Subject: Welding arm for our tender business

We build welding cells for railway workshops and pipe shops. Most buy by tender and check every stated figure at acceptance. We need a floor-mounted six-axis arm for arc welding long frames, about 300 a year.

It must carry 6 kg, with the load's centre 80 mm ahead of the tool flange and 50 mm off its axis, and reach 2,200 mm from the base's turning axis to the wrist centre. Repeatability should be ±0.1 mm, and mass at most 270 kg. The base must turn ±140°, the elbow fold through 165°, the forearm roll ±135°, the wrist bend ±105° and the flange turn ±300°. Speeds: 90°/s for the three main axes, then 150, 280 and 450°/s.

The torch cable is up to 30 mm thick. It must follow the forearm closely to the torch, because hanging loops catch on fixtures. A 5 kg wire feeder sits on the elbow, on four M8 threads in an 80 mm square. Our torches fit a 62 h7 pilot, 6 mm high, with eight M4 on a 56 mm circle and a 4 mm dowel.

Our floor plates have four M16 anchors on a 340 mm square and two 12 mm dowels, 260 by 340 mm apart. Our cabinet supplies 220 V drives, 5.6 kW in all, through 16B and 10B connectors. If power fails, the arm must hold its pose and remember it. That memory should need no service for 18 months of one-shift use.

The halls are at 0 to 40 °C, with spatter and grinding dust: IP40 for the body, IP54 for the wrist. ISO 10218-1 applies.

This is a mid-priced product: cost matters, but not above uptime. The maker has machining, gear cutting, sheet metal, welding, painting and assembly, and buys forgings, castings, mouldings, extrusions, rubber, electronics and catalogue drives.

The designer's answer:

## What 2,200 mm does to the joints

I place the shoulder 170 mm ahead of the base axis, make the lower arm 730 mm long, and put the wrist 1,278 mm along a forearm that lies 240 mm above the elbow axis. Reach is 170 + 730 + √(1,278² + 240²) = 2,200 mm.

Fully stretched, the shoulder (J2) is the hardest case. With estimated link masses, the feeder and 6 kg at the tool, it holds about 820 N m. The elbow (J3) holds about 300 N m. At the wrist bend (J5), the load's lever is √(175² + 50²) = 182 mm, so 6 × 9.81 × 0.182 = 10.7 N m, plus about 1.5 N m for the head.

At full reach ±0.1 mm is about 9 seconds of arc. That calls for reducers with very little lost motion on every axis.

## Where the drives go

| Choice | Taken | Alternative | Why it loses |
|---|---|---|---|
| Elbow drive | Motor and reducer in the elbow | Parallel link from the shoulder | It saves 13 kg × 9.81 × 0.73 = 93 N m at J2, but 165° of fold brings the link within 7.5° of flat at both ends, where its lever is 13% of full |
| Wrist drives | Two flat motors in the forearm, with belts | Motors behind J4, concentric shafts | Two shafts with 2 mm walls and 1 mm gaps round the 38.1 mm torch tube fill 50 of J4's 55 mm bore, which leaves under 2.5 mm a side for their bearings |
| Flange drive | Belt, shaft through J5, bevel pair | Motor in the head | Its leads would flex at J5, and a 78 mm long motor competes with the torch for room |

## Torque, axis by axis

Drive figures are motor torque × ratio × 0.85, less belt loss and drag at J4 to J6, rounded down. Reducer ratings are catalogue values for the size and must be confirmed with the supplier.

| Axis | Motor, total ratio | Holds, N m | Drive, rated | Reducer, rated | Brake at joint | Top speed |
|---|---|---|---|---|---|---|
| J1 | 2 kW, 147 | 0 | 790 | 980 | 1,760 | 106°/s |
| J2 | 2 kW, 161 | 820 | 870 | 1,078 | 1,930 | 135°/s |
| J3 | 1 kW, 153 | 300 | 410 | 412 | 580 | 128°/s |
| J4 | 400 W, 80 | 20 | 68 | 76 | 120 | 168°/s |
| J5 | 100 W, 80 | 12.2 | 13.5 | 39 | 31 | 324°/s |
| J6 | 100 W, 60.7 | 2.9 | 8 | 39 | 24 | 504°/s |

J1 to J3 use cycloidal reducers, J4 to J6 hollow strain-wave units. Each link rides on its reducer's main bearing alone. J1's 2,300 N m peak can reach J2's bearing as a tilting moment; that size allows about 2,900 N m, also to be confirmed. J2's drive could reach 2,600 N m, which tilts J1's bearing in turn. That size allows only about 2,450 N m, and the arm's weight and thrust at the shoulder use up part of it. The controller therefore caps J2 at 1,600 N m: that leaves 850 N m for them, and is still about twice what J2 holds. The brake obeys no cap: in an emergency stop it can load J2 with 1,930 N m, which leaves only 520 N m, and whether that is enough has still to be reckoned. J2's hub screws and the lower arm's waist are reckoned for its uncapped peak; the other castings have still to be.

## Carrying the moment through the castings

Twelve M12 screws join arm to J2, at radii that add up to 759 mm. At 50 kN preload and friction 0.12 they hold 0.759 × 6,000 = 4,550 N m, against a 2,600 N m peak. Six at J3 hold 1,660 N m against 1,020. Steel plates spread the heads' pressure over the aluminium.

The lower arm is hollow, so it also carries the harness. At its waist the section modulus is about 130,000 mm³, so J2's full peak gives 20 MPa. The open sections beside the hubs still need a load test.

Base and turret are ductile iron: they sit low and close to J1, where mass costs little torque. Every link beyond J2 is aluminium.

## A 35 mm way to the torch

The torch cable enters the elbow's back and runs through a standing 38.1 × 1.5 mm tube in J4. Beyond J4 an acetal tube turns with the forearm. A duct follows; the cable then lies open for about 280 mm beside the housing's end and the wrist extension. It bends over a 9 mm radius bell mouth into the head's 35 mm sleeve. J6's input has a 41 mm bore, so a 42 mm cable package can't pass.

The wrist leads lie between the standing tube and a 51 mm sleeve, then wind round the acetal tube over 350 mm to absorb the roll. No wire crosses J5 or J6.

At J1, all leads rise through a 62 mm bore tube and twist over about 300 mm. At ±140° that is 467° per metre; the encoder cable bears 500. A slack loop in the base must take part of the twist beyond that.

## Pieces at 300 a year

Patterns for sand casting pay at this volume, and cores make the hollow links in one piece. They ask for 1.2° of draft and 3 mm of stock on machined faces.

| Pieces | Material | Process |
|---|---|---|
| Base, turret | Ductile iron | Sand cast, milled |
| Lower arm, elbow, forearm tube, housing, wrist extension, head | Aluminium A356 | Cored sand casting, milled |
| J3, rear and forearm covers | Flame-retardant ABS, UL 94 V-0 | Injection moulded |
| Side and wrist covers, clamps, motor bracket | Aluminium 6061 | Milled |
| Pulleys, torch sleeve, rear bush, coupling; inlet tube | Aluminium 6061 | Turned, pulley grooves milled; tube sawn |
| Cable sleeve, front bush; torch tube | Acetal | Turned; sawn |
| Centre gear, pinion; buffer bush | 42CrMo4 | Turned, hobbed, hardened; turned |
| Cable tube, J6 shaft, tool flange | Steel C45 | Turned |
| Stop block; washer plates | Steel C45 | Milled; laser cut |
| Connector, bottom, gland and motor plates | Steel S235 | Laser cut |
| Name plate, pulley flanges | Aluminium 5052 | Laser cut |
| Gaskets | NBR, foam | Laser cut |
| Stop pads, buffer | Urethane rubber | Pressed in a mould |
| Encoder board | FR4 | Etched, populated |

Motors, reducers, belts, bevel gears, bearings, seals, glands and sockets are bought.

## Building and servicing it

Turret and J1 reducer go onto the base first, then J2, the lower arm and the finished elbow. The harness passes full-bore glands plug by plug; slit inserts then close them. Forearm, wrist and belts follow. J4's belt goes on while its motor is loose. Slots allow 4 mm of tensioning travel.

J1 to J3 are zeroed with an 8 mm pin. The backup cells sit outside the base, and one holds while the other is changed.

## Against the brief

| Target | Verdict |
|---|---|
| 6 kg at the stated offset | Not shown yet: J2 needs 820 of its 870 N m on estimated masses; links to be weighed, the torch cable's stiffness at J5 and the cycle to be tested |
| 2,200 mm reach | Met |
| ±0.1 mm | To be tested, once the reducers' lost motion and J1's gear play are set against the 9 seconds of arc |
| 270 kg | 237 kg estimated; to be weighed |
| Ranges | Met: ±155° (held to ±140° for now), 185°, ±153°, −130° to +120°, ±360°; life of the twisted leads to be tested |
| Speeds | Met by ratio, with every motor below its top speed: J6 comes nearest, at 450 × 60.7 / 6 = 4,550 of 6,000 rpm; loaded run to be tested |
| 30 mm torch cable | Bore met, 35 mm clear; the cable's bow beside the wrist, its twist under J4 and J6, and its life at the bell mouth to be tested |
| Feeder, torch, floor and connector interfaces | Met: four M8, 80 mm square; 62 h7 pilot 6 mm high, eight M4 on 56 mm, 4 mm dowel hole; four 18 mm holes, 340 mm square, two 12 mm dowel holes 260 by 340 mm apart; 16B and 10B |
| 220 V, 5.6 kW | Met: 2 + 2 + 1 + 0.4 + 0.1 + 0.1 kW |
| Holding the pose | Met: every brake exceeds its static load |
| Memory, 18 months without service | Met on the two cells' capacity: 8 Ah / 0.6 mA = 13,300 h off, or 104 weeks at 128 h a week |
| IP40, IP54, 0 to 40 °C, spatter | To be tested, with spatter on the V-0 covers too; for IP54 the wrist extension's joints to housing and J5 unit, the head's joint to the J5 unit, and the joints and covers of forearm and elbow, which are open to the wrist through the belts' tunnel, must first get seals |
| ISO 10218-1 | To be assessed with the cabinet |
| Mid-range cost, 300 a year | Not costed: all pieces to be priced, and the reducers' life reckoned for uptime |

What stays open: J2 has only 6% of rated torque in hand when stretched; if the weighed links use that up, it needs a stronger motor. J5 has 1.3 N m in hand, and must bend the torch cable with it; should the cable take more, J5's motor must grow too. Either change takes the drives past the cabinet's 5.6 kW, unless the new motor gives more torque at the same power. At ±155° the J1 encoder cable would twist by 517° per metre, past its limit, if the slack loop took no part; until the loop's share is measured, the controller must keep J1 within ±140°. J4 to J6 have no hard stops, so the leads wound at J4 depend on the controller's limit; J4 must get a stop, which isn't in the model yet. ABS covers are cheap to repeat, but plain ABS goes on burning once spatter lights it. They and the battery box are therefore of a flame-retardant grade, class UL 94 V-0, which goes out within 10 seconds in that class's test. Spatter can still scar them.

design.py (build123d, millimetres) builds the pieces and their assembly, and ends with product, the parts list, where each made piece names the folder of its shop programs. Its other words: bodies: what moves as one, the first standing still; joins: how the copies of a body hold; joints: a tree, each at 0 in the pose drawn; couples: gears, screws, belts and cables; order: each copy with the way it comes from, and how far; show: about six seconds of the product at work; stands: false if it is held, hung or bolted down; mounted: what a wall, door or bench holds; set: formed after fitting; yearly: how many are made in a year; spec: the ratings, loads, sizes and flows of such a product; drives: what moves each axis; tools: tool points with their payload; harnesses: wires and cables with their ends, holds and runs, cut to length; tolerances: datums, sizes and fits that matter, by piece. Part 1 of 4:

FILE: design.py
"""Six-axis long-reach welding arm: 6 kg, 2200 mm, hollow wrist."""

import functools
import math
from typing import NamedTuple

from build123d import *


X, Y, Z = Vector(1, 0, 0), Vector(0, 1, 0), Vector(0, 0, 1)
PITCH = {3: 0.5, 4: 0.7, 5: 0.8, 6: 1, 8: 1.25, 10: 1.5, 12: 1.75, 36: 1.5}
TAP_DRILL = {3: 2.5, 4: 3.3, 5: 4.2, 6: 5, 8: 6.8, 10: 8.5, 12: 10.2, 36: 34.5}
CLEARANCE = {3: 3.4, 4: 4.5, 5: 5.5, 6: 6.6, 8: 9, 10: 11, 12: 13.5}
CAP_HEAD = {3: (5.5, 2.5), 4: (7, 3), 5: (8.5, 4), 6: (10, 5), 8: (13, 6), 10: (16, 8), 12: (18, 10)}  # ISO 4762: head, key
DRAFT, STOCK, LEAD_IN = 1.2, 3, 0.5
FIT, PRESS, BEARING_PRESS = 0.04, 0.06, 0.01  # play of pilots; interference of the cable tube and of bearing seats
BEARING_FLOAT = 0.01  # play of the seat in which a floating bearing's outer ring slides
GEAR_FIT = 0.02  # play of the pilots that centre a motor on its cycloidal reducer
DIAMOND_FIT = 0.02  # play across a diamond pin's lands; it lets the hole lie 0.05 nearer or further
SEAL_LEAD = (1.3, 30)  # depth and angle of the lead-in that an O-ring passes
PLUG_LENGTH, PLUG_PITCH, PLUG_TAPER = 8, 1, 1 / 16  # DIN 906 plugs, M8x1 and M10x1: a taper that wedges in a parallel thread (DIN 158)
ZERO_PIN = (8, 12)  # J1 to J3 are zeroed by a pin through two reamed holes: its diameter, and the depth of the blind one


class Screws(NamedTuple):
    """A set of screws: where they enter their threads, the way to their heads, and the thickness that they clamp."""
    points: tuple
    way: Vector
    size: int
    length: float
    grip: float = 0
    through: float = 0  # the tapped wall's thickness, where the thread runs right through
    deep: float = 0  # how far the tap drill goes, where it runs on as a grease way
    fine: float = 0  # the pitch, if it isn't the coarse one

    @property
    def pitch(self):
        return self.fine or PITCH[self.size]

    @property
    def core(self):
        return self.size - self.fine if self.fine else TAP_DRILL[self.size]

    @property
    def thread(self):
        return self.through or math.ceil(self.length - self.grip + 1.5 * self.pitch)

    @property
    def drilled(self):
        return self.through or self.deep or self.thread + math.ceil(2 * self.pitch)

    def moved(self, place):
        shift = lambda p: (place * Pos(p)).position
        return self._replace(points=tuple(map(shift, self.points)), way=shift(self.way) - shift(Vector()))

    def within(self, place):
        return self.moved(place.inverse())


def port(point, way, deep, size=10):
    """A grease port for a taper plug: the fine thread ends just past the plug, and only the tap drill's hole goes on."""
    return Screws((Vector(point),), way, size, PLUG_LENGTH, deep=deep, fine=PLUG_PITCH)


def tan(angle):
    return math.tan(math.radians(angle))


def polar(r, angle, centre=(0, 0)):
    return centre[0] + r * math.cos(math.radians(angle)), centre[1] + r * math.sin(math.radians(angle))


def frame(origin, z, x=None):
    return Plane(origin, x_dir=x or (Y if abs(Vector(z).X) > 0.99 else X), z_dir=z).location


def on(place, points, z=0):
    return tuple((place * Pos(x, y, z)).position for x, y in points)


def circle(d, count, start=0):
    return [polar(d / 2, start + 360 * k / count) for k in range(count)]


def grid(dx, dy, x=0, y=0):
    return [(x + i * dx / 2, y + j * dy / 2) for i, j in ((-1, -1), (1, -1), (1, 1), (-1, 1))]


def rect(x0, x1, y0, y1, r=0):
    return [(x0, y0, r), (x1, y0, r), (x1, y1, r), (x0, y1, r)]


def square(w, h, r=0, x=0, y=0):
    return [(*p, r) for p in grid(w, h, x, y)]


def ring(inner, outer, z0, z1, edge=0):
    """The profile of a ring between two diameters; edge chamfers its outside."""
    r = outer / 2
    return [(inner / 2, z0), *([(r - edge, z0), (r, z0 + edge), (r, z1 - edge), (r - edge, z1)] if edge else [(r, z0), (r, z1)]), (inner / 2, z1)]


def side(y):
    """Sketch plane across a joint's axis: x and z of the link, looking along +y."""
    return frame((0, y, 0), -Y)


def across(x):
    """Sketch plane across a link: its y and z."""
    return frame((x, 0, 0), X)


# ---- Axes. In each link's frame x runs along the link and y toward the lower arm's side.
SHOULDER_OUT, SHOULDER_Z, ARM_LENGTH, ELBOW_OFFSET, FOREARM_LENGTH, FLANGE_OUT = 170, 495, 730, 240, 1278, 95
LEAN, RISE, WRIST_UP = 31, 32, 32
J3_RANGE, OVERRUN = (-75, 110), 4  # from the forearm square to the lower arm; the stops meet so far beyond
J2 = (-SHOULDER_OUT, SHOULDER_Z)
ARM = Pos(J2[0], 0, J2[1]) * Rot(0, 90 + LEAN, 0) * Rot(0, 0, 180)
ELBOW = ARM * Pos(ARM_LENGTH, 0, 0) * Rot(0, 90 + LEAN - RISE, 0)
FOREARM = ELBOW * Pos(0, 0, ELBOW_OFFSET)
WRIST = Pos(FOREARM_LENGTH, 0, 0) * Rot(0, -WRIST_UP, 0)
HEAD = FOREARM * WRIST


class Motor(NamedTuple):
    frame: int
    corner: int
    flange: int
    body: int
    cap: tuple
    pilot: tuple
    bolts: int
    screw: int
    shaft: tuple
    socket: int
    sockets: tuple
    key: tuple  # width, from, to
    end_screw: int = 0


MOTOR_130 = Motor(130, 40, 12, 145, (94, 33), (110, 6), 145, 8, (22, 55), 24, ((-20, 77, -100), (20, 77, -130)), (6, 22, 44), 6)
MOTOR_80 = Motor(80, 25, 8, 130, (60, 26), (70, 5), 90, 6, (19, 35), 16, ((-8, 48, -88), (8, 48, -108)), (6, 10, 32), 5)
MOTOR_60 = Motor(60, 17, 7, 98, (46, 22), (50, 3), 70, 4, (14, 30), 12, ((0, 36, -62), (0, 36, -84)), (5, 9, 29))
MOTOR_FLAT = Motor(60, 17, 7, 62, (28, 16), (50, 3), 70, 4, (8, 25), 12, ((0, -21, -68), (0, 21, -68)), (3, 8, 24))
KEY_HIGH, KEY_ROOM = {3: 1.2, 4: 1.5, 5: 2, 6: 2.5}, 0.3  # DIN 6885: how far a key of that width stands out of its shaft; the room over it


class Cycloidal(NamedTuple):
    flange: tuple
    spigot: tuple
    barrel: tuple
    carrier: tuple
    sleeve: int


RV110 = Cycloidal((243, 20), (182, 25), (200, 56), (160, 65), 36)
RV40 = Cycloidal((190, 16), (144, 24), (148, 36), (124, 44), 32)
CORD, GROOVE = 2, (1.55, 2.7)  # O-rings: cord; depth and width of their grooves
DECK_SEAL, HUB_SEAL = 110, 40  # bores of the O-rings on the reducers' output faces, inside their screws
PLUG_SPOT = 16

# ---- Base
PLATE_Z, PLATE_TOP, FOOT_TOP = 8, 24, 30
PLATE_QUARTER = [(188, 0, 800), (205, 205, 46)]
FOOT = [(198.4, 125, 8), PLATE_QUARTER[1], (125, 198.4, 8), (108, 168, 14), (168, 108, 14)]
ANCHORS, ANCHOR_D, ANCHOR_SPOT = grid(340, 340), 18, (31, FOOT_TOP - 2)
DOWELS, DOWEL = [(130, 170), (-130, -170)], (12, 14)
GATE_LAND = rect(-216, -190, -28, 28, 9.6)
DECK_Z, DECK_UNDER, DECK_PILOT = 198, 178, (100, 4)
BELL = [(0, PLATE_Z), (186, PLATE_Z), (185, PLATE_TOP - 1), (127, 84, 170), (122, 176, 6), (97, 176, 3), (96, DECK_Z + STOCK), (0, DECK_Z + STOCK)]
BELL_ROOM = [(0, -25), (160, -25), (163, PLATE_Z), (162, 24), (113, 78, 170), (109, 162, 10), (88, 162, 4), (87, DECK_UNDER - 2, 3), (31, DECK_UNDER - 2), (29, 225), (0, 225)]
BOX_END, BOX_HALF, BOX_TOP, BOX_WALL = 248, 105, 160, 13
BOX_COVE = [(BOX_HALF - 4, 18), (BOX_HALF + 17, 18), (BOX_HALF + 16, PLATE_TOP - 1), (BOX_HALF + 1, PLATE_TOP + 2, 12), (BOX_HALF - 2, 46), (BOX_HALF - 4, 46)]  # y, z: blends the box into the plate
BOTTOM_D, BOTTOM_T, BOTTOM_HOLES = 364, 1.9, circle(348, 8, 22.5)
BOTTOM_SCREWS = Screws(on(Pos(), BOTTOM_HOLES, PLATE_Z), -Z, 4, 8, BOTTOM_T)
J1_DRAIN_ANGLE, J1_DRAIN_R, J1_DRAIN_Z, J1_DRAIN_D = 80, (43, 97), 187, 7  # from under the reducer out through the deck, between two carrier screws
J1_DRAIN = port((J1_DRAIN_R[1], 0, J1_DRAIN_Z), X, J1_DRAIN_R[1] - J1_DRAIN_R[0]).moved(Rot(0, 0, J1_DRAIN_ANGLE))
J1_DRAIN_MOUTH = Vector(*polar(J1_DRAIN_R[0], J1_DRAIN_ANGLE), DECK_Z - DECK_PILOT[1])
J1_ZERO_X = 202
POST, POST_TOP, ZERO_TAB, ZERO_TAB_TOP = rect(131, 248, -23, 23, 6), 236, rect(218, 244, -9, 9, 4), 252
PANEL_SEAT = frame((BOX_END, 0, 85), X)
PANEL_SIZE, PANEL_WINDOW, PANEL_T, SHEET_T = (196, 132), (168, 100), 4.76, 3.04
PANEL_GASKET, WRIST_GASKET, COVER_GASKET = (1.5, 1.25), (1, 0.85), (2, 1.4)  # free and fitted thickness
PANEL = PANEL_SEAT * Pos(0, 0, PANEL_GASKET[1])
PANEL_HOLES = [*grid(180, 116), (0, -58), (0, 58)]
PANEL_SCREWS = Screws(on(PANEL_SEAT, PANEL_HOLES), X, 5, 12, PANEL_GASKET[1] + PANEL_T)


class Socket(NamedTuple):
    """A heavy-duty bulkhead housing of series B."""
    x: int
    flange: tuple
    cut: tuple
    holes: tuple


POWER_SOCKET, SIGNAL_SOCKET = SOCKETS = Socket(62, (43, 113), (35, 86), (32, 103)), Socket(-4, (43, 93), (35, 65), (32, 83))  # sizes 16B and 10B
SOCKET_FLANGE, SOCKET_HIGH, OVER_LEVERS = 5.5, 28, 57
SOCKET_SCREWS = Screws(on(PANEL, [p for s in SOCKETS for p in grid(*s.holes, s.x)], PANEL_T), X, 4, 10, SOCKET_FLANGE, PANEL_T)
BOARD_SIZE, BOARD_T, BOARD_HOLES, BOARD_HOLE_D, BOARD_AT, SPACER = (44, 82), 1.6, grid(35, 73), 3.2, (-58, 6), 8
BATTERY_AT, BATTERY_SIZE, BATTERY_WALL, BATTERY_LEAD, CELL = (-56, -6), (42, 84, 21), 2, (8, -37), (18.5, 50.5)  # lead: hole, y; cell: size A
BATTERY = PANEL * Pos(*BATTERY_AT, PANEL_T)
BATTERY_SCREWS = Screws(on(BATTERY, [(-12, 33), (12, -33)]), X, 3, 6, BATTERY_WALL, PANEL_T)
BATTERY_LID_HOLES = [(-14, -35), (14, 35)]
BATTERY_LID_SCREWS = Screws(on(BATTERY, BATTERY_LID_HOLES, BATTERY_SIZE[2]), X, 3, 8, BATTERY_WALL)
BOARD = PANEL * Pos(*BOARD_AT, -SPACER) * Rot(0, 180, 0)
BOARD_SPACERS = Screws(on(BOARD, BOARD_HOLES, -SPACER), -X, 3, 4, 0, PANEL_T)
BOARD_SCREWS = Screws(on(BOARD, BOARD_HOLES), -X, 3, 6, BOARD_T)
EARTH_WASHER = (4.3, 8, 0, 0.5)
EARTH_SCREW = Screws(on(PANEL, [(29, y) for y in (-22, -43, 43, 10)]), -X, 4, 6, EARTH_WASHER[3], PANEL_T)
TIE_BAR = (122, 74, 22)  # x, z, thickness
NAME_SIZE, NAME_Z = (80, 70, 0.61), 92
NAME_PLATE = Pos(188, -BOX_HALF + (NAME_Z - PLATE_Z) * tan(DRAFT), NAME_Z) * Rot(90 - DRAFT, 0, 0)

# ---- J1
J1_CASE_D, J1_CASE_Z, TURRET_Z, J1_SPIGOT, J1_CARRIER_D = 250, 203, 258, (216, 6), 199
J1_CASE_SCREWS = Screws(on(Pos(), circle(232, 16), TURRET_Z), -Z, 10, 70, TURRET_Z - J1_CASE_Z)
J1_CARRIER_SCREWS = Screws(on(Pos(), circle(144, 9, 20), DECK_Z), -Z, 12, 40, DECK_Z - DECK_UNDER)
TUBE_D, TUBE_BORE, TUBE_SEAT, TUBE_COLLAR, TUBE_HIGH = 68, 62, (70, 16), (76, 3), 108
SEAL_Z, SEAL = 290, (85, 8)
MODULE, GEAR_TEETH, PINION_TEETH, BACKLASH = 2, 72, 18, 0.08
GEAR_Z, GEAR_WIDTH, GEAR_BORE = 266, 16, 84
GEAR_SCREWS = Screws(on(Pos(), circle(104, 6), GEAR_Z), Z, 5, 16, 10, 8)
J1_MOTOR_ANGLE, J1_MOTOR_Z = 3.5 * 360 / 16, 345  # between two case screws
J1_MOTOR_AT = polar(MODULE * (GEAR_TEETH + PINION_TEETH) / 2, J1_MOTOR_ANGLE)
J1_MOTOR = frame((*J1_MOTOR_AT, J1_MOTOR_Z), -Z, -X)
PINION_SLEEVE, PINION_NECK, PINION_TEETH_Z, PINION_ROOM = (34, 17, 49), 30, (62, 79), 46
PINION_FLOOR = TURRET_Z + J1_SPIGOT[1]  # milled, level with the reducer's spigot and 2 under the teeth

# ---- Turret
DRUM_R, DRUM_TOP, DISC_R, WEB_NEAR, WEB_FAR = 130, 340, 130, -62, 10
DRUM = [(0, TURRET_Z - 8), (137, TURRET_Z - 8), (137, 272, 3), (DRUM_R, 275, 3), (DRUM_R, DRUM_TOP + 5), (0, DRUM_TOP + 5)]
DRUM_ROOM = [(0, 195), (98, 224), (98, 320, 8), (54, 322, 6), (54, SEAL_Z - 2), (36, SEAL_Z - 2), (36, 326, 15), (45, 336), (0, 336)]
DISC_CORNER = DISC_R / math.cos(math.radians(37.5))
WEB = [(-177, TURRET_Z - 10, 3), (105, TURRET_Z - 10, 3), (105, 360, 20), (-4.5, 549.5, 80),
       (*polar(DISC_CORNER, 97.5, J2), DISC_R - 0.5), (*polar(DISC_CORNER, 172.5, J2), DISC_R - 0.5)]
WEB_POCKET = [(-186, 288, 6), (-130, 288, 6), (-130, 334, 6), (-213, 334, 6)]
WEB_FAR_POCKET = [(-28, 430, 8), (48, 430, 8), (-28, 560, 8)]
CABLE_ROOM, CABLE_ROOM_FAR = [(-90, 334, 8), (50, 334, 8), (50, 406, 8), (-50, 406, 20), (-90, 384, 12)], 14
CABLE_WALL, CABLE_WALL_FAR = rect(-99, 59, 325, 414, 12), 21  # shuts the cable room on the motor's side
CABLE_ROOF = [(CABLE_ROOM_FAR - 1, 332), (36.5, 310), (50, 310), (50, 340), (CABLE_ROOM_FAR - 1, 340)]  # y, z: the metal between the cable bore and the J1 motor's pilot
CABLE_OUTLET, GROMMET = frame((-70, CABLE_WALL_FAR, 361), Y), (28, 11.5, 34)  # hole, bore, flange
DRUM_COLLAR, DRUM_COLLAR_HIGH = square(84, 76, 37, 0, -50), 4  # round the cable way, under the gland
POINTER = [(120, TURRET_Z + 2), (214, TURRET_Z + 2, 3), (214, 272, 3), (186, 272, 20), (120, 288)]
ZERO_LUG, ZERO_LUG_T, ZERO_HOLE = [(J2[0] - 24, 618, 0), (J2[0] + 24, 618, 0), (J2[0], 668, 12)], 12, (J2[0], 636)
FORK_X, FORK_Z, FORK_OUT, FORK_SIZE = 72, 275, 165, 26
FORK_HOLES = [Screws(on(side(way.Y * FORK_OUT), [(-FORK_X, FORK_Z), (FORK_X, FORK_Z)]), way, 12, 20) for way in (-Y, Y)]  # for four lifting eyes
GLAND_PLATE = side(WEB_NEAR) * Pos(0, 378)
GLAND_PLATE_SIZE, GLAND_WINDOW, GLAND_THREAD, GLAND_GRIP, INSERT_SEAT = (130, 62), (92, 50), 36, 12.5, 28.5
GLAND_PLATE_SCREWS = Screws(on(GLAND_PLATE, grid(116, 48)), -Y, 5, 10, SHEET_T)
TURRET_GLAND = GLAND_PLATE * Pos(0, 0, SHEET_T)
J1_PLUG = port((-24, -125, 303), -Y, 36)
J2_DRAIN = port((J2[0], WEB_FAR, J2[1] + 80), Y, 28)
BUFFER_X, BUFFER_SIZE, BUSH = -148, (34, 48, 46), (26, 33, 8)  # bush: stem, collar, collar's height
BUFFER_FLUTES = (3, 1.5, 15)  # radius, depth, spacing
BUSH_LIP, BUSH_RECESS, BUSH_SPIGOT = (29, 2), (17.5, 13), 32  # the rubber is stretched over the lip; the stem goes on into the turret
BUSH_END = BUSH[2] + BUFFER_SIZE[2] + BUSH_LIP[1]
BUFFER = frame((BUFFER_X, 0, TURRET_Z), -Z)
BUFFER_SCREW = Screws((Vector(BUFFER_X, 0, TURRET_Z + BUSH_SPIGOT + 1),), -Z, 10, 90, BUSH_SPIGOT + 1 + BUSH_END - BUSH_RECESS[1])

# ---- J2
J2_SEAT, J2_MOTOR_Y, J2_FLOOR, J2_THROAT = -42, 12, -14, MOTOR_130.pilot[0] - 2 * STOCK
J2_REDUCER = frame((J2[0], J2_SEAT, J2[1]), -Y)
J2_MOTOR = frame((J2[0], J2_MOTOR_Y, J2[1]), -Y, -Z)
J2_CASE_SCREWS = Screws(on(J2_REDUCER, circle(222, 12)), -Y, 10, 30, 15)
STOP_R, STOP_SWEEP, STOP_T, STOP_SUNK = (126, 160), 59, 44, 2
STOP_ANGLES, PAD_R, PAD_BACK = (227, 15), 140, 37  # the lug's angle with either pad half squeezed, when their faces lie parallel; the pad's seat from that line
STOP_BLOCK = side(WEB_NEAR + STOP_SUNK) * Pos(*J2) * Rot(0, 0, STOP_ANGLES[0])
STOP_SEAT = [(116, 27, 9.6), (168, 27, 9.6), (142, 104, 60), (80, 148, 9.6), (52, 100, 9.6)]
STOP_MID, STOP_RECESS = sum(STOP_R) / 2, 17.5
STOP_SCREWS = Screws(on(STOP_BLOCK, [polar(STOP_MID, 40), polar(STOP_MID, 51)]), -Y, 10, 50, STOP_T - 11)
STOP_DOWEL_HOLES, STOP_PIN = [polar(STOP_MID, 23.5), polar(STOP_MID, 33)], (12, 30)  # they take the blow
STOP_PIN_SEAT, STOP_PIN_SLIP = STOP_PIN[0] - 0.03, STOP_PIN[0] + 0.03  # tight in the turret, free in the block
STOP_DOWELS = on(STOP_BLOCK, STOP_DOWEL_HOLES)
PAD_SIZE, PAD_HOLES, PAD_GRIP = (40, 32, 28), [(-10, 0), (10, 0)], 6
PAD_SLEEVE = (6, 9, 1)  # outside, flange, flange's height: the screws clamp steel, not rubber
FRONT_PAD = STOP_BLOCK * frame((PAD_R, PAD_BACK, STOP_T - PAD_SIZE[0] / 2), -Y, Z)
REAR_STOP, REAR_BOSS = side(WEB_NEAR + 1) * Pos(*J2) * Rot(0, 0, STOP_ANGLES[1]), rect(PAD_R - 19, PAD_R + 20, -PAD_BACK - 45, -PAD_BACK, 3)
REAR_PAD = REAR_STOP * Pos(PAD_R, -PAD_BACK) * Rot(DRAFT, 0, 0) * frame((0, 0, 24), Y, Z)

# ---- Lower arm: rows are x, inner face, outer face, half width, corner radius
BOW = [(-125, 140), (0, 187), (100, 224), (220, 250), (345, 258), (470, 246), (583, 218), (730, 164), (840, 123)]
SHANK = [(20, 106, 215, 92, 14), (80, 114, 232, 77, 20), (140, 125, 242, 71, 24), (210, 140, 254, 67, 28), (280, 155, 261, 65, 28), (350, 164, 263, 63, 28),
         (420, 165, 258, 62, 28), (490, 158, 247, 63, 28), (560, 145, 230, 65, 26), (630, 131, 209, 68, 22), (715, 120, 186, 75, 16)]
SHANK_ROOM = [(50, 157, 210, 48, 8), (120, 157, 214, 48, 8), (200, 160, 231, 49, 14), (275, 168, 238, 51, 18), (350, 175, 240, 51, 18), (425, 176, 235, 50, 18),
              (500, 168, 224, 50, 18), (570, 154, 205, 48, 14), (635, 141, 185, 48, 8), (700, 141, 180, 48, 8)]
GROOVE_ROWS = [(145, -3), (190, 2.5), (260, 7), (350, 8), (440, 7), (520, 2.5), (565, -3)]  # x, depth
GROOVE_R = 48


class Hub(NamedTuple):
    x: int
    r: int
    face: int
    recess: int
    floor: int
    seat: int


LOWER_HUB, UPPER_HUB, HUB_SEAT = Hub(0, 100, 103, 91, 132, RV110.carrier[0]), Hub(ARM_LENGTH, 85, 98, 72, 137, RV40.carrier[0]), 4
LOWER_CLUSTER, LOWER_CLUSTERS = [(49, 0), *(polar(68, a) for a in (-17, 0, 17))], (0, 120, 240)
UPPER_CLUSTER, UPPER_CLUSTERS = [(40, -27), (42, 0), (40, 27)], (90, 270)
LOWER_PLATE, UPPER_PLATE = [(37, -9, 8), (58, -33, 8), (80, -31, 12), (80, 31, 12), (58, 33, 8), (37, 9, 8)], rect(28, 54, -40, 40, 11)
LOWER_FLOOR, UPPER_FLOOR = (frame((hub.x, hub.floor, 0), Y) for hub in (LOWER_HUB, UPPER_HUB))
LOWER_WEB, UPPER_WEB = (hub.floor - hub.face - HUB_SEAT for hub in (LOWER_HUB, UPPER_HUB))
J2_ARM_SCREWS = Screws(sum((on(LOWER_FLOOR * Rot(0, 0, a), LOWER_CLUSTER, -LOWER_WEB) for a in LOWER_CLUSTERS), ()), Y, 12, 45, LOWER_WEB + SHEET_T)
J3_ARM_SCREWS = Screws(sum((on(UPPER_FLOOR * Rot(0, 0, a), UPPER_CLUSTER, -UPPER_WEB) for a in UPPER_CLUSTERS), ()), Y, 12, 55, UPPER_WEB + SHEET_T)
J2_PLUG = port(LOWER_FLOOR.position, Y, LOWER_WEB + 1)
HOSE_PADS, HOSE_PAD_SIZE = (Pos(130, 241, 0) * Rot(0, 0, 15) * frame((0, 0, 0), Y), Pos(586, 226, 0) * Rot(0, 0, -17) * frame((0, 0, 0), Y)), (26, 74)
HOSE_HOLES = [Screws(on(Pos(), [(0, -25), (0, 25)]), Z, 6, 7).moved(pad) for pad in HOSE_PADS]
CLAMP_SIZE, CLAMP_SPAN, CLAMP_SLOT = (84, 35, 14), 68, INSERT_SEAT - 1  # a saddle that presses the harness, in a rubber insert, to the wall
CLAMPS = (frame((104, 203, 0), Y), frame((638, 178, 0), Y))
CLAMP_SCREWS = Screws(sum((on(c, [(0, -CLAMP_SPAN / 2), (0, CLAMP_SPAN / 2)]) for c in CLAMPS), ()), Y, 6, 25, 15)
J2_LUG, J2_LUG_HALF = [(127, 66, 5), (160, 66, 5), (192, 145, 3), (104, 145, 3)], 18
J2_ZERO = Vector(ZERO_HOLE[1] - SHOULDER_Z, J2_LUG[0][1], 0)
J3_PAD_R, J3_LUG_Y, J3_LUG_SLANT = 123, 59, 20  # the pad on the lug's front meets a boss on the elbow; its slanted back meets a pad on the elbow
J3_LUG = [(ARM_LENGTH - r, y, 3) for r, y in ((107, J3_LUG_Y), (141, J3_LUG_Y), (160, 149), (90, 136), (107, 92))]
J3_LUG_BACK = Pos(ARM_LENGTH, 0, 0) * Rot(0, J3_LUG_SLANT, 0) * Pos(0, 0, -PAD_SIZE[2] / 2)
J3_FRONT_PAD = frame((ARM_LENGTH - J3_PAD_R, J3_LUG_Y + PAD_SIZE[0] / 2, 0), -Z, Y)
J3_ZERO, J3_ZERO_ANGLE = Vector(ARM_LENGTH - 130, J3_LUG_Y, 20), 30  # J3 is pinned at this angle
J3_OUTLET_WELL = (20, 16)  # grease leaves the reducer's output side through the hub
J3_OUTLET = port((ARM_LENGTH + UPPER_HUB.r, 112, 0), X, UPPER_HUB.r - 8)
HUB_CUT = (5, 11)  # facing of the hubs: beyond their diameter, depth

# ---- Elbow: the neck's outline lies along a line that rises by NECK_ANGLE
NECK_ANGLE, BARREL_R, NECK_NEAR, BOSS_NEAR, NECK_FAR, FAR_SLOPE = 35, 104, 55, 80, 108, 6
NECK_PLANE = side(0) * Rot(0, 0, NECK_ANGLE)
FAR_FACE = NECK_PLANE * Pos(0, 0, NECK_FAR) * Rot(0, FAR_SLOPE, 0)
NECK = [(-107, -107, 106), (160, -107, 500), (300, -86, 250), (394, -44, 22), (410, 10, 22), (330, 85, 22), (215, 30, 160), (108, 31, 40), (62, 107, 106), (-107, 107, 106)]
NECK_PANEL, NECK_PANEL_DEEP = [(84, -80, 6), (165, -82, 400), (290, -54, 8), (248, -14, 30), (228, 13, 8), (116, 12, 8), (112, -36, 100)], 2.5
FAR_COVER, FAR_COVER_HIGH, COVER_WALL = [(-93, -93, 92), (164, -91, 26), (164, 14, 26), (100, 14, 40), (54, 93, 92), (-93, 93, 92)], 50, 3
FAR_COVER_ANGLES = (60, 130, 205, 270)
FAR_COVER_HOLES = [*(polar(86, a) for a in FAR_COVER_ANGLES), (151, -78), (151, 1)]
FAR_COVER_SCREWS = Screws(on(Pos(), FAR_COVER_HOLES), Z, 4, 10, COVER_WALL).moved(FAR_FACE)
J3_SEAT, J3_MOTOR_Y, J3_FLOOR, J3_MOTOR_SEAT, FAR_SEAT = 58, 14, 31, 121, rect(-130, 170, -130, 130)
J3_REDUCER = frame((0, J3_SEAT, 0), Y)
J3_MOTOR = frame((0, J3_MOTOR_Y, 0), Y) * Rot(0, 0, -90 - 15)
J3_CASE_SCREWS = Screws(on(J3_REDUCER, circle(174, 16)), Y, 8, 30, RV40.flange[1])
J3_PLUG = port((J3_MOTOR * Pos(-55, 0)).position, -Y, J3_FLOOR - J3_MOTOR_Y + 3)
J3_FRONT_STOP, J3_FRONT_BOSS, J3_BOSS_Y = side(NECK_NEAR - 5) * Rot(0, 0, OVERRUN - J3_RANGE[0] - 90) * Pos(0, PAD_SIZE[2]), rect(84, 139, -0.5, 24, 5), 81
J3_REAR_STOP = side(0) * Rot(0, 0, -OVERRUN - J3_RANGE[1] - 90 - J3_LUG_SLANT) * Pos(0, -PAD_SIZE[2] / 2)
J3_REAR_BOSS, J3_REAR_BOSS_Y = [(96, 0, 3), (141, 0, 3), (141, -12, 6), (58, -62, 1)], 86
J3_REAR_PAD = J3_REAR_STOP * Pos(J3_PAD_R, 0) * Rot(-DRAFT, 0, 0) * frame((0, 0, PAD_SIZE[0] / 2 - J3_REAR_BOSS_Y), Y, Z)
ZERO_EAR = (J3_ZERO - Vector(ARM_LENGTH, 4)).rotate(Axis.Y, J3_ZERO_ANGLE - 90)
WING_NEAR, WING_FAR, WING_REAR, WING_TOP, WING_WALL = 140, 75, 130, 323, 13
WING = [(WING_REAR - 5, 204, 8), (217, 151, 45), (303, 165, 34), (321, 245, 120), (303, WING_TOP, 26), (WING_REAR - 5, WING_TOP, 16)]
SILL_BEVEL = 9  # keeps the wall even inside, where the wing's floor meets the neck's side
SIDE_COVER, SIDE_COVER_T, SIDE_COVER_BEVEL = frame((0, WING_NEAR, 0), Y), 11, 6
SIDE_COVER_SCREWS = Screws(on(side(WING_NEAR), [(292, 311), (310, 246), (294, 178), (218, 162), (137, 212), (138, 310)]), Y, 4, 12, 4)
REAR_COVER, REAR_COVER_SIZE, REAR_WINDOW = frame((WING_REAR, 43, 256), -X, Y), (192, 98, 20), rect(0, 82, -39, 39, 10)
REAR_COVER_SCREWS = Screws(on(REAR_COVER, grid(180, 76)), -X, 4, 10, COVER_WALL)
TORCH_WAY, TORCH_HOLE, TORCH_TUBE = 35, 44, (38.1, 1.5)  # the clear way from the elbow's back to the tool; the bushes' seats; the tubes' outside and wall
INLET = frame((WING_REAR, 0, ELBOW_OFFSET), -X, Z)
INLET_FLANGE, INLET_NOSE, INLET_SPIGOT, INLET_SOCKET, INLET_BELL = (72, 5, 28), (50, 34), 8, 22, 6  # flange: diameter, thickness, flat; the nose takes the torch cable's clamp
INLET_SCREWS = Screws(on(INLET, [polar(30, a) for a in (-120, 0, 120)]), -X, 4, 12, INLET_FLANGE[1], INLET_SPIGOT)
INLET_SET_SCREWS = [Screws((Vector(INLET_NOSE[0] / 2, 0, 12),), X, 5, 6, 0, 7).moved(Rot(0, 0, a)) for a in (-50, 50)]  # their cup points hold the inlet tube and bond it to the earthed elbow
FEEDER_X, FEEDER_RAIL, FEEDER_Z = (165, 245), (22, 104), WING_TOP + 9  # two machined rails on the roof carry the wire feeder's bracket
FEEDER_HOLES = Screws(on(Pos(), [(x, y) for x in FEEDER_X for y in (-40, 40)], FEEDER_Z), Z, 8, 12)
ELBOW_EARTH_SCREWS = Screws(on(side(10 - WING_FAR), [(172, 255), (196, 255)]), Y, 4, 8, EARTH_WASHER[3], 10)
ELBOW_GLAND, GLAND_SPOT = Pos(177, 107, 180) * Rot(0, 24, 0) * frame((0, 0, 0), -Z, Y), 50
ELBOW_GLAND_THREAD = Screws((Vector(),), Z, GLAND_THREAD, 10, 0, 12).moved(ELBOW_GLAND)

# ---- J4
J4_NECK_R, J4_NECK_END, J4_SEAT, J4_THROAT = 70, 358, 334, 86
J4_BODY, J4_RING, J4_HUB, J4_PILOT = (116, 30), (146, 26, 38), (62, 55, 70), (70, 3)  # a large-bore unit of size 32
J4_UNIT = frame((J4_SEAT, 0, ELBOW_OFFSET), X)
J4_UNIT_SCREWS = Screws(on(J4_UNIT, circle(100, 8, 22.5)), X, 5, 30, 20)
J4_MOTOR = frame((264, 95, 268), X, Z)
BRACKET_T, BRACKET_HALF, BRACKET_TOP, BRACKET_FOOT = 8, 31, 40, (12, 20)
J4_BRACKET_SCREWS = Screws(on(J4_MOTOR, [(BRACKET_TOP, -14), (BRACKET_TOP, 14)], BRACKET_FOOT[1] / 2), Z, 6, 20, 11 + 1.6, BRACKET_FOOT[0])
BRACKET_SEAT, BRACKET_SEAT_Y = rect(245, 294, 284, J4_MOTOR.position.Z + BRACKET_TOP, 9.6), 58
TENSION = 4  # travel of the motors in their slots


class Pulley(NamedTuple):
    """Teeth from z = 0 to width, then a rim, then the hub."""
    teeth: int
    pitch: int
    width: float
    rim: float
    hub: tuple
    bores: tuple  # diameter, from z
    key: int
    seat: int = 0  # diameter of the lip below z = 0, on which a second flange is staked
    screw: tuple = ()  # a set screw on the key keeps the pulley in its place: size, z

    @property
    def r(self):
        return self.teeth * self.pitch / math.tau - BELT[self.pitch][0]

    @property
    def length(self):
        return self.width + self.rim + self.hub[1]

    @property
    def rim_r(self):
        return self.r + BELT[self.pitch][2] + 0.5


BELT = {5: (0.57, 9, 1.7), 3: (0.38, 6, 1.2)}  # HTD 5M, 3M: pitch line, width, back
BELT_GROOVE, BELT_FLANK = {5: (2.16, 1.62, 0.48), 3: (1.25, 0.91, 0.3)}, 7  # HTD 5M, 3M: depth, root radius, tip radius
J4_PULLEY = Pulley(48, 5, 11, 2, (78, 9), ((J4_HUB[0], 0),), 5, screw=(5, 17.5))
J4_MOTOR_PULLEY = Pulley(30, 5, 11, 2, (28, 7), ((MOTOR_60.shaft[0], 0),), MOTOR_60.key[0], screw=(4, 16))
J5_PULLEY = Pulley(48, 3, 7, 1, (52, 12.5), ((19 + BEARING_FLOAT, 0), (38, 10.5)), 4, 39, (4, 16.5))  # the J6 shaft's floating bearing slides into it from the hub's side
J6_PULLEY = Pulley(26, 3, 7, 1, (0, 0), ((10, 0),), 3, 18)
WRIST_MOTOR_PULLEY = Pulley(30, 3, 7, 1, (20, 9), ((MOTOR_FLAT.shaft[0], 0),), MOTOR_FLAT.key[0], 22, (4, 12))
FLANGE_T, LIP_WALL, LIP_HEAD = 0.91, 1, (0.6, 0.5)  # the staked flanges; the lip is rolled out so far over them, and so high
J4_BELT_X, J5_BELT_Y, J6_BELT_Y = 280.5, 107, 116.5

# ---- Forearm
TUBE_START, TUBE_END = J4_SEAT + J4_RING[2], 705
TUBE_ROOT = [(74, TUBE_START - 6), (74, 402, 8), (57, 424, 20), (44, 470)]
TUBE_NOSE = [(34, 640), (44, 668, 15), (57, 686, 5), (57, TUBE_END + 6)]
TUBE_ROWS, TUBE_RIBS, RIB_LAND, RIB_FLANK = [(405, 54, 66), (690, 37, 48)], 6, 8, 33  # x, radius between and over the ribs
TUBE_ROOM = [(0, 330), (28, 336), (28, 392, 3), (44, 398, 8), (29, 690), (29, 740), (0, 748)]
TUBE_SCREWS = Screws(on(across(TUBE_START), circle(132, 6, 30)), X, 6, 35, 25, J4_RING[2] - J4_RING[1])
HOUSING_SCREWS = Screws(on(across(TUBE_END), circle(98, 6, 30)), -X, 5, 30, 21)
TUBE_DOWELS = Vector(TUBE_START, -66, 0), Vector(TUBE_END, -49, 0)  # they clock the tube on J4 and the housing on the tube
SCALLOP, HOUSING_PILOT = (18, 34, 4), (70, 3)  # width, length, corner
SLEEVE = (54, 51, 115, 62, 3)  # outside, bore, length, collar, collar's height
HOUSING_HALF, HOUSING_WALL, HOUSING_PART, HOUSING_END, DUCT_END, BULKHEAD = 56, 6, 72, 1100, 995, 960
HOUSING_MOUTH = (56, 3)  # diameter, and how far it lies toward the motors, so that their plugs pass beside the torch tube
TORCH_BUSH, FRONT_BUSH = (60, 13, 14, 6), frame((BULKHEAD, 0, 0), -X)  # collar, its height, body, lip
TUBE_COUPLING, COUPLING_X, TUBE_PLAY = (43, 14, 2, 16), 408, (0.4, 3)  # outside, socket on the inlet tube, lip, socket for the torch tube; that tube's play across and along
DUCT = [(-32, -32, 12), (63, -HOUSING_HALF + 0.3, 0), (HOUSING_PART, -HOUSING_HALF, 0), (HOUSING_PART, HOUSING_HALF, 0), (63, HOUSING_HALF - 0.3, 0), (-32, 32, 12)]
TORCH_BUSH_FLAT = rect(-45, DUCT[0][0] + HOUSING_WALL + 1, -30, 30)  # lies along the duct's cast floor, so that the bush turns with the forearm
COLLAR = [(-57, -54, 53), (HOUSING_PART, -HOUSING_HALF, 0), (HOUSING_PART, HOUSING_HALF, 0), (-57, 54, 53)]
RIM_SLOPE, COVER_LENGTH = 11.5, 392
RIM = Pos(710, 77, 0) * Rot(0, 0, RIM_SLOPE) * frame((0, 0, 0), Y)
COVER_SIDE = [(0, 0, 0), (COVER_LENGTH, 0, 0), (376, 29, 8), (215, 64, 900), (80, 88, 24)]
COVER_HOLES = [(x, y) for x in (9, 205, COVER_LENGTH - 7) for y in (-50, 50)]
COVER_SCREWS = Screws(on(Pos(), COVER_HOLES), Z, 4, 12, COVER_WALL + COVER_GASKET[1]).moved(RIM)
FOREARM_COVER, COVER_FOOT = RIM * Pos(0, 0, COVER_GASKET[1]), 7.6  # a foot under each screw sets the gasket's squeeze
LEDGE_Y, LEDGE_HALF, MOTOR_PLATE, MOTOR_PLATE_SLOTS = 98, 33, (64, 88, SHEET_T), grid(40, 76)
J5_MOTOR, J6_MOTOR = (frame((x, LEDGE_Y, 0), Y) for x in (915, 840))
SLOT_WASHER = (4.3, 9, 0, 0.8)  # ISO 7089: carries a screw's head across its slot
MOTOR_PLATE_SCREWS = Screws(on(J5_MOTOR, MOTOR_PLATE_SLOTS) + on(J6_MOTOR, MOTOR_PLATE_SLOTS), Y, 4, 12, MOTOR_PLATE[2] + SLOT_WASHER[3])
HOUSING_PLUG = Screws((Vector(1078, 119, -HOUSING_HALF + 2),), -Z, 10, 6, 0, 16)
TIE_MOUNT, TIE_SPOT, TIE_SCREW_AT = (28, 14, 7), 32, 9
TURRET_TIE = frame((-72, 72, DRUM_TOP - 1.5), Z, -X)
BASE_TIES = [frame((TIE_BAR[0], y, TIE_BAR[1] - TIE_BAR[2] / 2 + 2), -Z, Y * y) for y in (24, -24)]
BASE_TIE_SCREWS = Screws(sum((on(tie, [(TIE_SCREW_AT, 0)]) for tie in BASE_TIES), ()), -Z, 4, 8, 2)
BASE_EARTH_SCREW = Screws((Vector(TIE_BAR[0], -58, BASE_TIES[0].position.Z),), -Z, 4, 8, EARTH_WASHER[3])
TURRET_TIE_SCREW = Screws((X * TIE_SCREW_AT,), Z, 4, 8, 2).moved(TURRET_TIE)
TURRET_EARTH_SCREW = Screws((Vector(-98, 48, TURRET_TIE.position.Z),), Z, 4, 8, EARTH_WASHER[3])
DUCT_SIDE = Pos(835, *DUCT[0][:2]) * Rot(math.degrees(math.atan2(DUCT[1][1] - DUCT[0][1], DUCT[1][0] - DUCT[0][0])), 0, 0)
FOREARM_EARTH_SCREW = Screws((Vector(0, 55, HOUSING_WALL),), Z, 4, 6, EARTH_WASHER[3], HOUSING_WALL).moved(DUCT_SIDE)

# ---- Wrist
EXTENSION_Y, EXTENSION_HALF, EXTENSION_FLANGE, EXTENSION_PART = (96, 141), 45, (1132, 92, 153), 108
WRIST_R, WRIST_ROOM_R, J5_SEAT, J5_WALL, TUNNEL = 63, 51, 78, 10, rect(101, 135, -36, 36, 6)
EXTENSION_SCREWS = Screws(on(across(HOUSING_END), [(y, z) for y in (116, 140) for z in (-50, 50)] + [(146.5, 18)]), X, 5, 40, EXTENSION_FLANGE[0] - HOUSING_END)
SUNK_SCREWS = Screws(on(across(HOUSING_END), [(146.5, 0), (146.5, -30)]), X, 5, 16, 8)
EXTENSION_DOWELS, PIN = on(across(HOUSING_END), [(102, -46), (102, 46)]), (5, 12)
WRIST_SLOPE, WRIST_COVER_SIZE, WRIST_COVER_BEVEL = 13, (124, 4), 1
WRIST_COVER = Pos(FOREARM_LENGTH, 126, 0) * Rot(0, 0, -WRIST_SLOPE) * frame((0, 0, 0), Y)
WRIST_LAND = 10  # the metal between the cover's seat and the belts' tunnel
WRIST_COVER_HOLES = Screws(on(Pos(), circle(115, 8)), Z, 3, 8, 2)
WRIST_COVER_SCREWS = WRIST_COVER_HOLES._replace(grip=WRIST_COVER_HOLES.grip + WRIST_GASKET[1]).moved(WRIST_COVER)
UNIT_FLANGE, UNIT_SPIGOT, UNIT_OUTPUT, UNIT_PILOT, UNIT_HUB = (110, 14), (80, 8), (80, 22), (50, 3), (38, 29, 22)  # size 25
J6_SEAT, J6_PILOT, J6_HUB = 57, (58, 3), (50, 41, 22)  # J6 has the large-bore unit of that size
J5_UNIT, J6_UNIT = frame((FOREARM_LENGTH, J5_SEAT, 0), -Y, Z), frame((J6_SEAT, 0, 0), X)
UNIT_SCREWS = Screws(on(Pos(), circle(100, 8, 22.5)), Z, 4, 20, 13)
UNIT_OUTPUT_HOLES = Screws(on(Pos(), circle(70, 12), UNIT_OUTPUT[1]), Z, 4, 8)
UNIT_DOWEL, UNIT_PIN = Rot(0, 0, 15) * Pos(35, 0, UNIT_OUTPUT[1]), (4, 10, 6)  # pressed half its length into head or flange, and free in the output: diameter, length, depth of the hole there
UNIT_PIN_SEAT = UNIT_PIN[0] - 0.02
J5_UNIT_SCREWS = UNIT_SCREWS._replace(through=J5_WALL).moved(J5_UNIT)
HEAD_R, HEAD_BACK, HEAD_WALL, HEAD_FACE, HEAD_DISC, HOOD = 61, 8, 7, J5_SEAT - UNIT_OUTPUT[1], (60, 45), (30, 19)
HEAD_SPOT = (11, 56)  # the head screws' counterbores run down beside the pinion's hood
HEAD_BELL = (TORCH_WAY + 1, 9, 60)  # the cast bell mouth that the torch cable bends over: throat, radius, outside
J5_OUTPUT = frame((0, J5_SEAT, 0), -Y)
HEAD_SCREWS = Screws(on(side(HEAD_FACE), circle(70, 12)[3:10]), -Y, 4, 16, 9)
BEVEL_MODULE, BEVEL_TEETH, BEVEL_FACE, PINION_BACK = 1.5, (30, 42), 7, 38.5
PINION_SHIM, WHEEL_SHIM = (10, 16, 0, 0.5), (40, 50, 0, 0.5)  # DIN 988, picked from 0.1 to 1 to set each gear's mounting distance
SHAFT_D, SHAFT_COLLAR, SHAFT_Y = 10, 12.5, (26.5, 120.7)
SHAFT_KEYS = (J6_PULLEY.key, 28, 38), (J6_PULLEY.key, 113.5, 119.5)  # under the bevel pinion and the pulley
END_WASHER = (3.2, 14, 0, 1)
J6_SHAFT_SCREW = Screws((Z * SHAFT_Y[1],), Z, 3, 8, 0.3 + END_WASHER[3])  # draws pulley, spacer and bearing against the shaft's collar
HEAD_BEARING, PULLEY_BEARING = (10, 15.1, 26, 8), (10, 12.9, 19, 5)  # 6000 and 6800, both 2RS: bore, between the rings, outside, width
HEAD_BEARING_Y, PULLEY_BEARING_Y = 44, J5_BELT_Y + J5_PULLEY.width / 2 - PULLEY_BEARING[3]
CIRCLIP, CIRCLIP_GROOVE = (21.6, 1.2), (27.2, 1.3)  # DIN 472 for a 26 bore
TOOL_D, TOOL_PILOT, TOOL_MOUTH, TOOL_DOWEL = 80, (62, 6), (44, 10), (4, 8)  # hollow welding flange: pilot 62 h7, dowel 4 H7
CIRCLIP_SEAT = frame((0, HEAD_BEARING_Y + HEAD_BEARING[3], 0), Y)
TOOL_FLANGE = J6_UNIT * Pos(0, 0, UNIT_OUTPUT[1])
TOOL_T = FLANGE_OUT - J6_SEAT - UNIT_OUTPUT[1]
TOOL_HOLES, TOOL_DOWEL_AT = Screws(on(Pos(), circle(56, 8, 22.5), TOOL_T), Z, 4, 7), polar(28, 90)

TOOL_FLANGE_SCREWS = Screws(on(TOOL_FLANGE, circle(70, 6)), X, 4, 12, 5.5)
TORCH_SLEEVE, SLEEVE_SEAL = (38, 67.5, 50, 4), 44  # outside, length, collar, collar's height; bore of the O-ring under the collar
SLEEVE_SEAT = TOOL_FLANGE * Pos(0, 0, -J6_PILOT[1])
HEAD_SEAL, HEAD_SEAL_GROOVE = across(HEAD_BACK + 2.5), TORCH_SLEEVE[0] + 3.5  # O-rings at both ends of the torch sleeve and on the J6 unit's spigot shut the bevel gears' room
HEAD_PLUGS = [port((28, -HEAD_R, 0), -Y, 23, 8).moved(Rot(a, 0, 0)) for a in (-25, 25)]


def motor_screws(motor, place, length, through=0):
    return Screws(on(Pos(), circle(motor.bolts, 4, 45)), -Z, motor.screw, length, motor.flange, through).moved(place)


def pad_screws(place):
    return Screws(on(Pos(), PAD_HOLES), Z, 4, 12, PAD_GRIP).moved(place)


def index_screws(d, z, *angles):
    """Screws in a rim, whose heads mark an axis's zero."""
    return [Screws((Vector(*polar(d / 2, a), z),), Vector(*polar(1, a)), 4, 5) for a in angles]


def shaft_screw(motor, place, length, grip):
    return Screws((Z * motor.shaft[1],), Z, motor.end_screw, length, grip).moved(place)


J1_MOTOR_SCREWS, J2_MOTOR_SCREWS = motor_screws(MOTOR_130, J1_MOTOR, 25), motor_screws(MOTOR_130, J2_MOTOR, 25)
J3_MOTOR_SCREWS, J4_MOTOR_SCREWS = motor_screws(MOTOR_80, J3_MOTOR, 16), motor_screws(MOTOR_60, J4_MOTOR, 14, BRACKET_T)
J5_MOTOR_SCREWS, J6_MOTOR_SCREWS = (motor_screws(MOTOR_FLAT, place, 10, MOTOR_PLATE[2]) for place in (J5_MOTOR, J6_MOTOR))
J1_SHAFT_SCREW, J2_SHAFT_SCREW, J3_SHAFT_SCREW = shaft_screw(MOTOR_130, J1_MOTOR, 30, 18), shaft_screw(MOTOR_130, J2_MOTOR, 60, 48), shaft_screw(MOTOR_80, J3_MOTOR, 50, 40)
J4_INDEX, (UNIT_INDEX,), (FLANGE_INDEX,) = index_screws(J4_RING[0], 32, 0, 16), index_screws(UNIT_FLANGE[0], 7, 45), index_screws(TOOL_D, 5, 45)
HEAD_INDEX = index_screws(2 * HEAD_DISC[0], UNIT_OUTPUT[1] + 4, 135)[0].moved(J5_OUTPUT)
ROOF_SPOT, ROOF_SPOT_SIZE = Pos(sum(J4_BRACKET_SCREWS.points, Vector()) / 2 + Z * 11), (18, 50, 5)
LEDGE_CUT, HEAD_BORE_DEPTH = rect(790, 963, -45, 45, 7.5), 37
HEAD_SEATS = [*((frame((p.X + SUNK_SCREWS.grip, EXTENSION_Y[1] + 0.5, p.Z), Y), rect(0, 36, -7.5, 7.5, 3.2)) for p in SUNK_SCREWS.points),
              (frame((EXTENSION_FLANGE[0], EXTENSION_Y[1] + 0.5, 0), Y), rect(0, 10, -66, 66)),
              *((frame((EXTENSION_FLANGE[0], 122, z * (EXTENSION_HALF + 0.3)), Z * z), rect(0, 10, -42, 42)) for z in (-1, 1))]

# ---- Small pieces: outlines (x, y, corner radius) and turned profiles (radius, z)
NOTCH_R, TORCH_INLET = 5, (INLET_NOSE[0] + 1.6, Pos(-REAR_COVER.position.Y, REAR_COVER.position.Z - ELBOW_OFFSET, REAR_COVER_SIZE[2]))
COVER_FILLET, COVER_EDGE, NOTCH_EDGE = COVER_WALL / 2, (3.5, 2), 2.5  # the mouldings' inside corners; their roofs' edges, outside and inside; the notches' rims
SIDE_COVER_INSET, COVER_HOLE_D = 3, 4.8  # the mouldings' holes: ISO 273 coarse for M4
SIDE_COVER_OUTLINE = [(max(x, WING_REAR - SIDE_COVER_INSET + 0.5), -z, max(r, 12)) for x, z, r in WING]
STOP_STARTS = [math.degrees(math.asin(PAD_BACK / r)) for r in STOP_R]
STOP_INNER, STOP_OUTER = ([(*polar(r, a), 1), (*polar(r / math.cos(math.radians(STOP_SWEEP - a) / 2), (STOP_SWEEP + a) / 2), r - 42), (*polar(r, STOP_SWEEP), 14)] for r, a in zip(STOP_R, STOP_STARTS))
STOP_OUTLINE = STOP_OUTER + STOP_INNER[::-1]
BUSH_PROFILE = [*ring(0, BUSH[0] - FIT, -BUSH_SPIGOT, 0, 1)[:3], ((BUSH[0] - FIT) / 2, 0), *ring(0, BUSH[1], 0, BUSH[2])[1:3], (BUSH_LIP[0] / 2, BUSH[2]), *ring(0, BUSH_LIP[0], 0, BUSH_END, 1)[3:]]
INLET_TUBE_X, TORCH_TUBE_X = (WING_REAR - INLET_SOCKET, COUPLING_X), (COUPLING_X + TUBE_COUPLING[2] + TUBE_PLAY[1], BULKHEAD + TORCH_BUSH[2] - TORCH_BUSH[3])
INLET_FLAT = rect(-INLET_FLANGE[2] - 20, -INLET_FLANGE[2], -40, 40)
CABLE_TUBE_PROFILE = [(TUBE_BORE / 2 + 1.5, -TUBE_SEAT[1]), (TUBE_SEAT[0] / 2 - 0.5, -TUBE_SEAT[1]), ((TUBE_SEAT[0] + PRESS) / 2, 2 - TUBE_SEAT[1]), ((TUBE_SEAT[0] + PRESS) / 2, 0),
                      (TUBE_COLLAR[0] / 2, 0), (TUBE_COLLAR[0] / 2, TUBE_COLLAR[1]), (TUBE_D / 2, TUBE_COLLAR[1]), (TUBE_D / 2, TUBE_HIGH - 2), (TUBE_D / 2 - 1, TUBE_HIGH),
                      (TUBE_BORE / 2 + 1, TUBE_HIGH), (TUBE_BORE / 2, TUBE_HIGH - 2), (TUBE_BORE / 2, 3 - TUBE_SEAT[1])]
CLAMP_OUTLINE = [(-CLAMP_SIZE[0] / 2, 0, 2), (-CLAMP_SIZE[0] / 2, -14, 3), (-26, -14, 6), (-12, -CLAMP_SIZE[1], 14),
                 (12, -CLAMP_SIZE[1], 14), (26, -14, 6), (CLAMP_SIZE[0] / 2, -14, 3), (CLAMP_SIZE[0] / 2, 0, 2),
                 (INSERT_SEAT / 2, 0, 1), (INSERT_SEAT / 2, -CLAMP_SLOT, INSERT_SEAT / 2), (-INSERT_SEAT / 2, -CLAMP_SLOT, INSERT_SEAT / 2), (-INSERT_SEAT / 2, 0, 1)]
CLAMP_DROP, CLAMP_ON_SEAT = CLAMP_SLOT / 2, frame((-CLAMP_SIZE[2] / 2, 0, 0), X)
CLAMP_THREADS = CLAMP_SCREWS._replace(points=CLAMP_SCREWS.points[:2], through=14).within(CLAMPS[0] * CLAMP_ON_SEAT)
PINION_OUTSIDE = [(PINION_SLEEVE[0] / 2, PINION_SLEEVE[1]), (PINION_SLEEVE[0] / 2, PINION_SLEEVE[2]), (PINION_NECK / 2, PINION_SLEEVE[2]), (PINION_NECK / 2, PINION_TEETH_Z[0])]
KEYWAY_END, SET_SCREW = PINION_SLEEVE[2] - 3, {3: 4, 4: 5, 5: 6}
BRACKET_OUTLINE, BRACKET_BORE = rect(-BRACKET_HALF, BRACKET_TOP, -BRACKET_HALF, BRACKET_HALF, 3), MOTOR_60.pilot[0] + 0.1
SHAFT_R = (SHAFT_D - 0.01) / 2
SHAFT_PROFILE = [(0, SHAFT_Y[0]), (SHAFT_R - LEAD_IN, SHAFT_Y[0]), (SHAFT_R, SHAFT_Y[0] + LEAD_IN), (SHAFT_R, HEAD_BEARING_Y + HEAD_BEARING[3]), (SHAFT_COLLAR / 2, HEAD_BEARING_Y + HEAD_BEARING[3]),
                 (SHAFT_COLLAR / 2, PULLEY_BEARING_Y), (SHAFT_R, PULLEY_BEARING_Y), (SHAFT_R, SHAFT_Y[1] - LEAD_IN), (SHAFT_R - LEAD_IN, SHAFT_Y[1]), (0, SHAFT_Y[1])]
SHAFT_SEATS = [(y, y + size[3]) for y, size in ((HEAD_BEARING_Y, HEAD_BEARING), (PULLEY_BEARING_Y, PULLEY_BEARING))]  # ground to the top of k6
TOOL_SPIGOT_R, TOOL_RECESS_Z = (J6_PILOT[0] - FIT) / 2, TORCH_SLEEVE[3] - J6_PILOT[1]
TOOL_PROFILE = [(TORCH_SLEEVE[2] / 2 + 0.15, -2.5), (TOOL_SPIGOT_R - LEAD_IN, -2.5), (TOOL_SPIGOT_R, LEAD_IN - 2.5), (TOOL_SPIGOT_R, 0), *ring(0, TOOL_D, 0, TOOL_T - TOOL_PILOT[1], LEAD_IN)[1:-1],
                (TOOL_PILOT[0] / 2, TOOL_T - TOOL_PILOT[1]), *ring(TOOL_MOUTH[0], TOOL_PILOT[0], 0, TOOL_T, LEAD_IN)[3:], (TOOL_MOUTH[0] / 2, TOOL_T - TOOL_MOUTH[1]),
                (TORCH_SLEEVE[0] / 2, 3), (TORCH_SLEEVE[0] / 2, TOOL_RECESS_Z), (TORCH_SLEEVE[2] / 2 + 0.15, TOOL_RECESS_Z)]
SPIGOT_SEAL, INPUT_STEM, INPUT_WEB, GLAND_HIGH, SOCKET_DEEP, TIE_AT = 6, 20, 4, 30, 9.5, 6
INSERT_LENGTH = CLAMP_SIZE[2]
BEVEL_PINION = (*BEVEL_TEETH, 20, PINION_BACK, SHAFT_D, 10, J6_PULLEY.key, 36, 3)
BEVEL_WHEEL = (*BEVEL_TEETH[::-1], 63, 45, J6_HUB[0], J6_SEAT - J6_HUB[2] - WHEEL_SHIM[3], J5_PULLEY.key, 41, 4)


# ---- Sketches and features
def sketch(corners, place=Pos(), inset=0):
    """A face inside corners (x, y, radius), drawn in by inset."""
    points = [Vector(c[0], c[1]) for c in corners]
    if sum(a.cross(b).Z for a, b in zip(points, points[1:] + points[:1])) < 0:
        return sketch(corners[::-1], place, inset)
    bends = []
    for k, corner in enumerate(corners):
        into, out = (points[k] - points[k - 1]).normalized(), (points[(k + 1) % len(points)] - points[k]).normalized()
        turn = math.atan2(into.cross(out).Z, into.dot(out))
        inward = Z.cross(into + out).normalized()
        tip = points[k] + inward * (inset / math.cos(turn / 2))
        r = max(corner[2] - math.copysign(1, turn) * inset, min(corner[2], 3)) if len(corner) > 2 and corner[2] else 0
        run = r * abs(math.tan(turn / 2))
        bends.append((tip - into * run, tip + inward * math.copysign(r / math.cos(turn / 2) - r, turn), tip + out * run))
    edges = []
    for (start, middle, end), (following, _, _) in zip(bends, bends[1:] + bends[:1]):
        if (end - start).length > 1e-6:
            edges.append(Edge.make_three_point_arc(start, middle, end))
        if (following - end).length > 1e-6:
            edges.append(Edge.make_line(end, following))
    return place * Face(Wire(edges))


def repeated(corners, count):
    return [(*tuple(Vector(x, y).rotate(Axis.Z, 360 * k / count))[:2], r) for k in range(count) for x, y, r in corners]


def blend(part, r):
    """Fillets the seam of the last feature."""
    fillet(part.edges(Select.NEW), r)


def turned(profile, place=Pos(), mode=Mode.ADD):
    """Revolves corners (radius, z, fillet) about the z of place."""
    revolve(sketch(profile, place * Rot(90, 0, 0)), Axis(place), mode=mode)


def bore(d, depth, place, lead=LEAD_IN):
    """A bore with its lead-in, down from the plane of place."""
    turned([(0, -depth), (d / 2, -depth), *([(d / 2, -lead)] if lead else []), (d / 2 + lead, 0), (0, 0)], place, Mode.SUBTRACT)


def seal_lead(d, place):
    """The long lead-in of a bore that an O-ring is pushed into."""
    deep, angle = SEAL_LEAD
    turned([(0, -2 * deep), (d / 2 - deep * tan(angle), -2 * deep), (d / 2 + deep * tan(angle), 0), (0, 0)], place, Mode.SUBTRACT)


def drafted(corners, place, up, down=0, edge=(0, 0), inset=0, draft=DRAFT):
    """A cast or moulded block: drawn up and down from its parting plane with draft, its far edges rounded."""
    halves = []
    for high, r, flip in ((up, edge[0], 1), (down, edge[1], -1)):
        if high:
            with BuildPart() as half:
                extrude(sketch([(c[0], flip * c[1], *c[2:]) for c in corners], inset=inset), high, taper=draft)
                if r:
                    fillet(half.faces().sort_by(Axis.Z)[-1].edges(), r)
            halves.append(Rot(90 - 90 * flip, 0, 0) * half.part)
    return place * (halves[0] + halves[1] if up and down else halves[0])


def face_off(place, corners=square(900, 900), high=120):
    """Takes off all that stands above the plane of place."""
    extrude(sketch(corners, place), high, mode=Mode.SUBTRACT)


def draw_off(origin, way, pull, span=160, half=200):
    """Drafts a face that stands along the pull: a shallow roof, with its ridge on the parting."""
    drop = span * tan(DRAFT)
    extrude(sketch([(0, 0), (span, -drop), (span, 15), (-span, 15), (-span, -drop)], frame(origin, pull.cross(way), pull)), half, both=True, mode=Mode.SUBTRACT)


def seats(screws, lift=0):
    return [Plane(p + screws.way * lift, z_dir=screws.way).location for p in screws.points]


def holes(places, profile):
    tool = Solid.revolve(sketch(profile, Rot(90, 0, 0)), 360, Axis.Z)
    add([place * tool for place in places], mode=Mode.SUBTRACT)
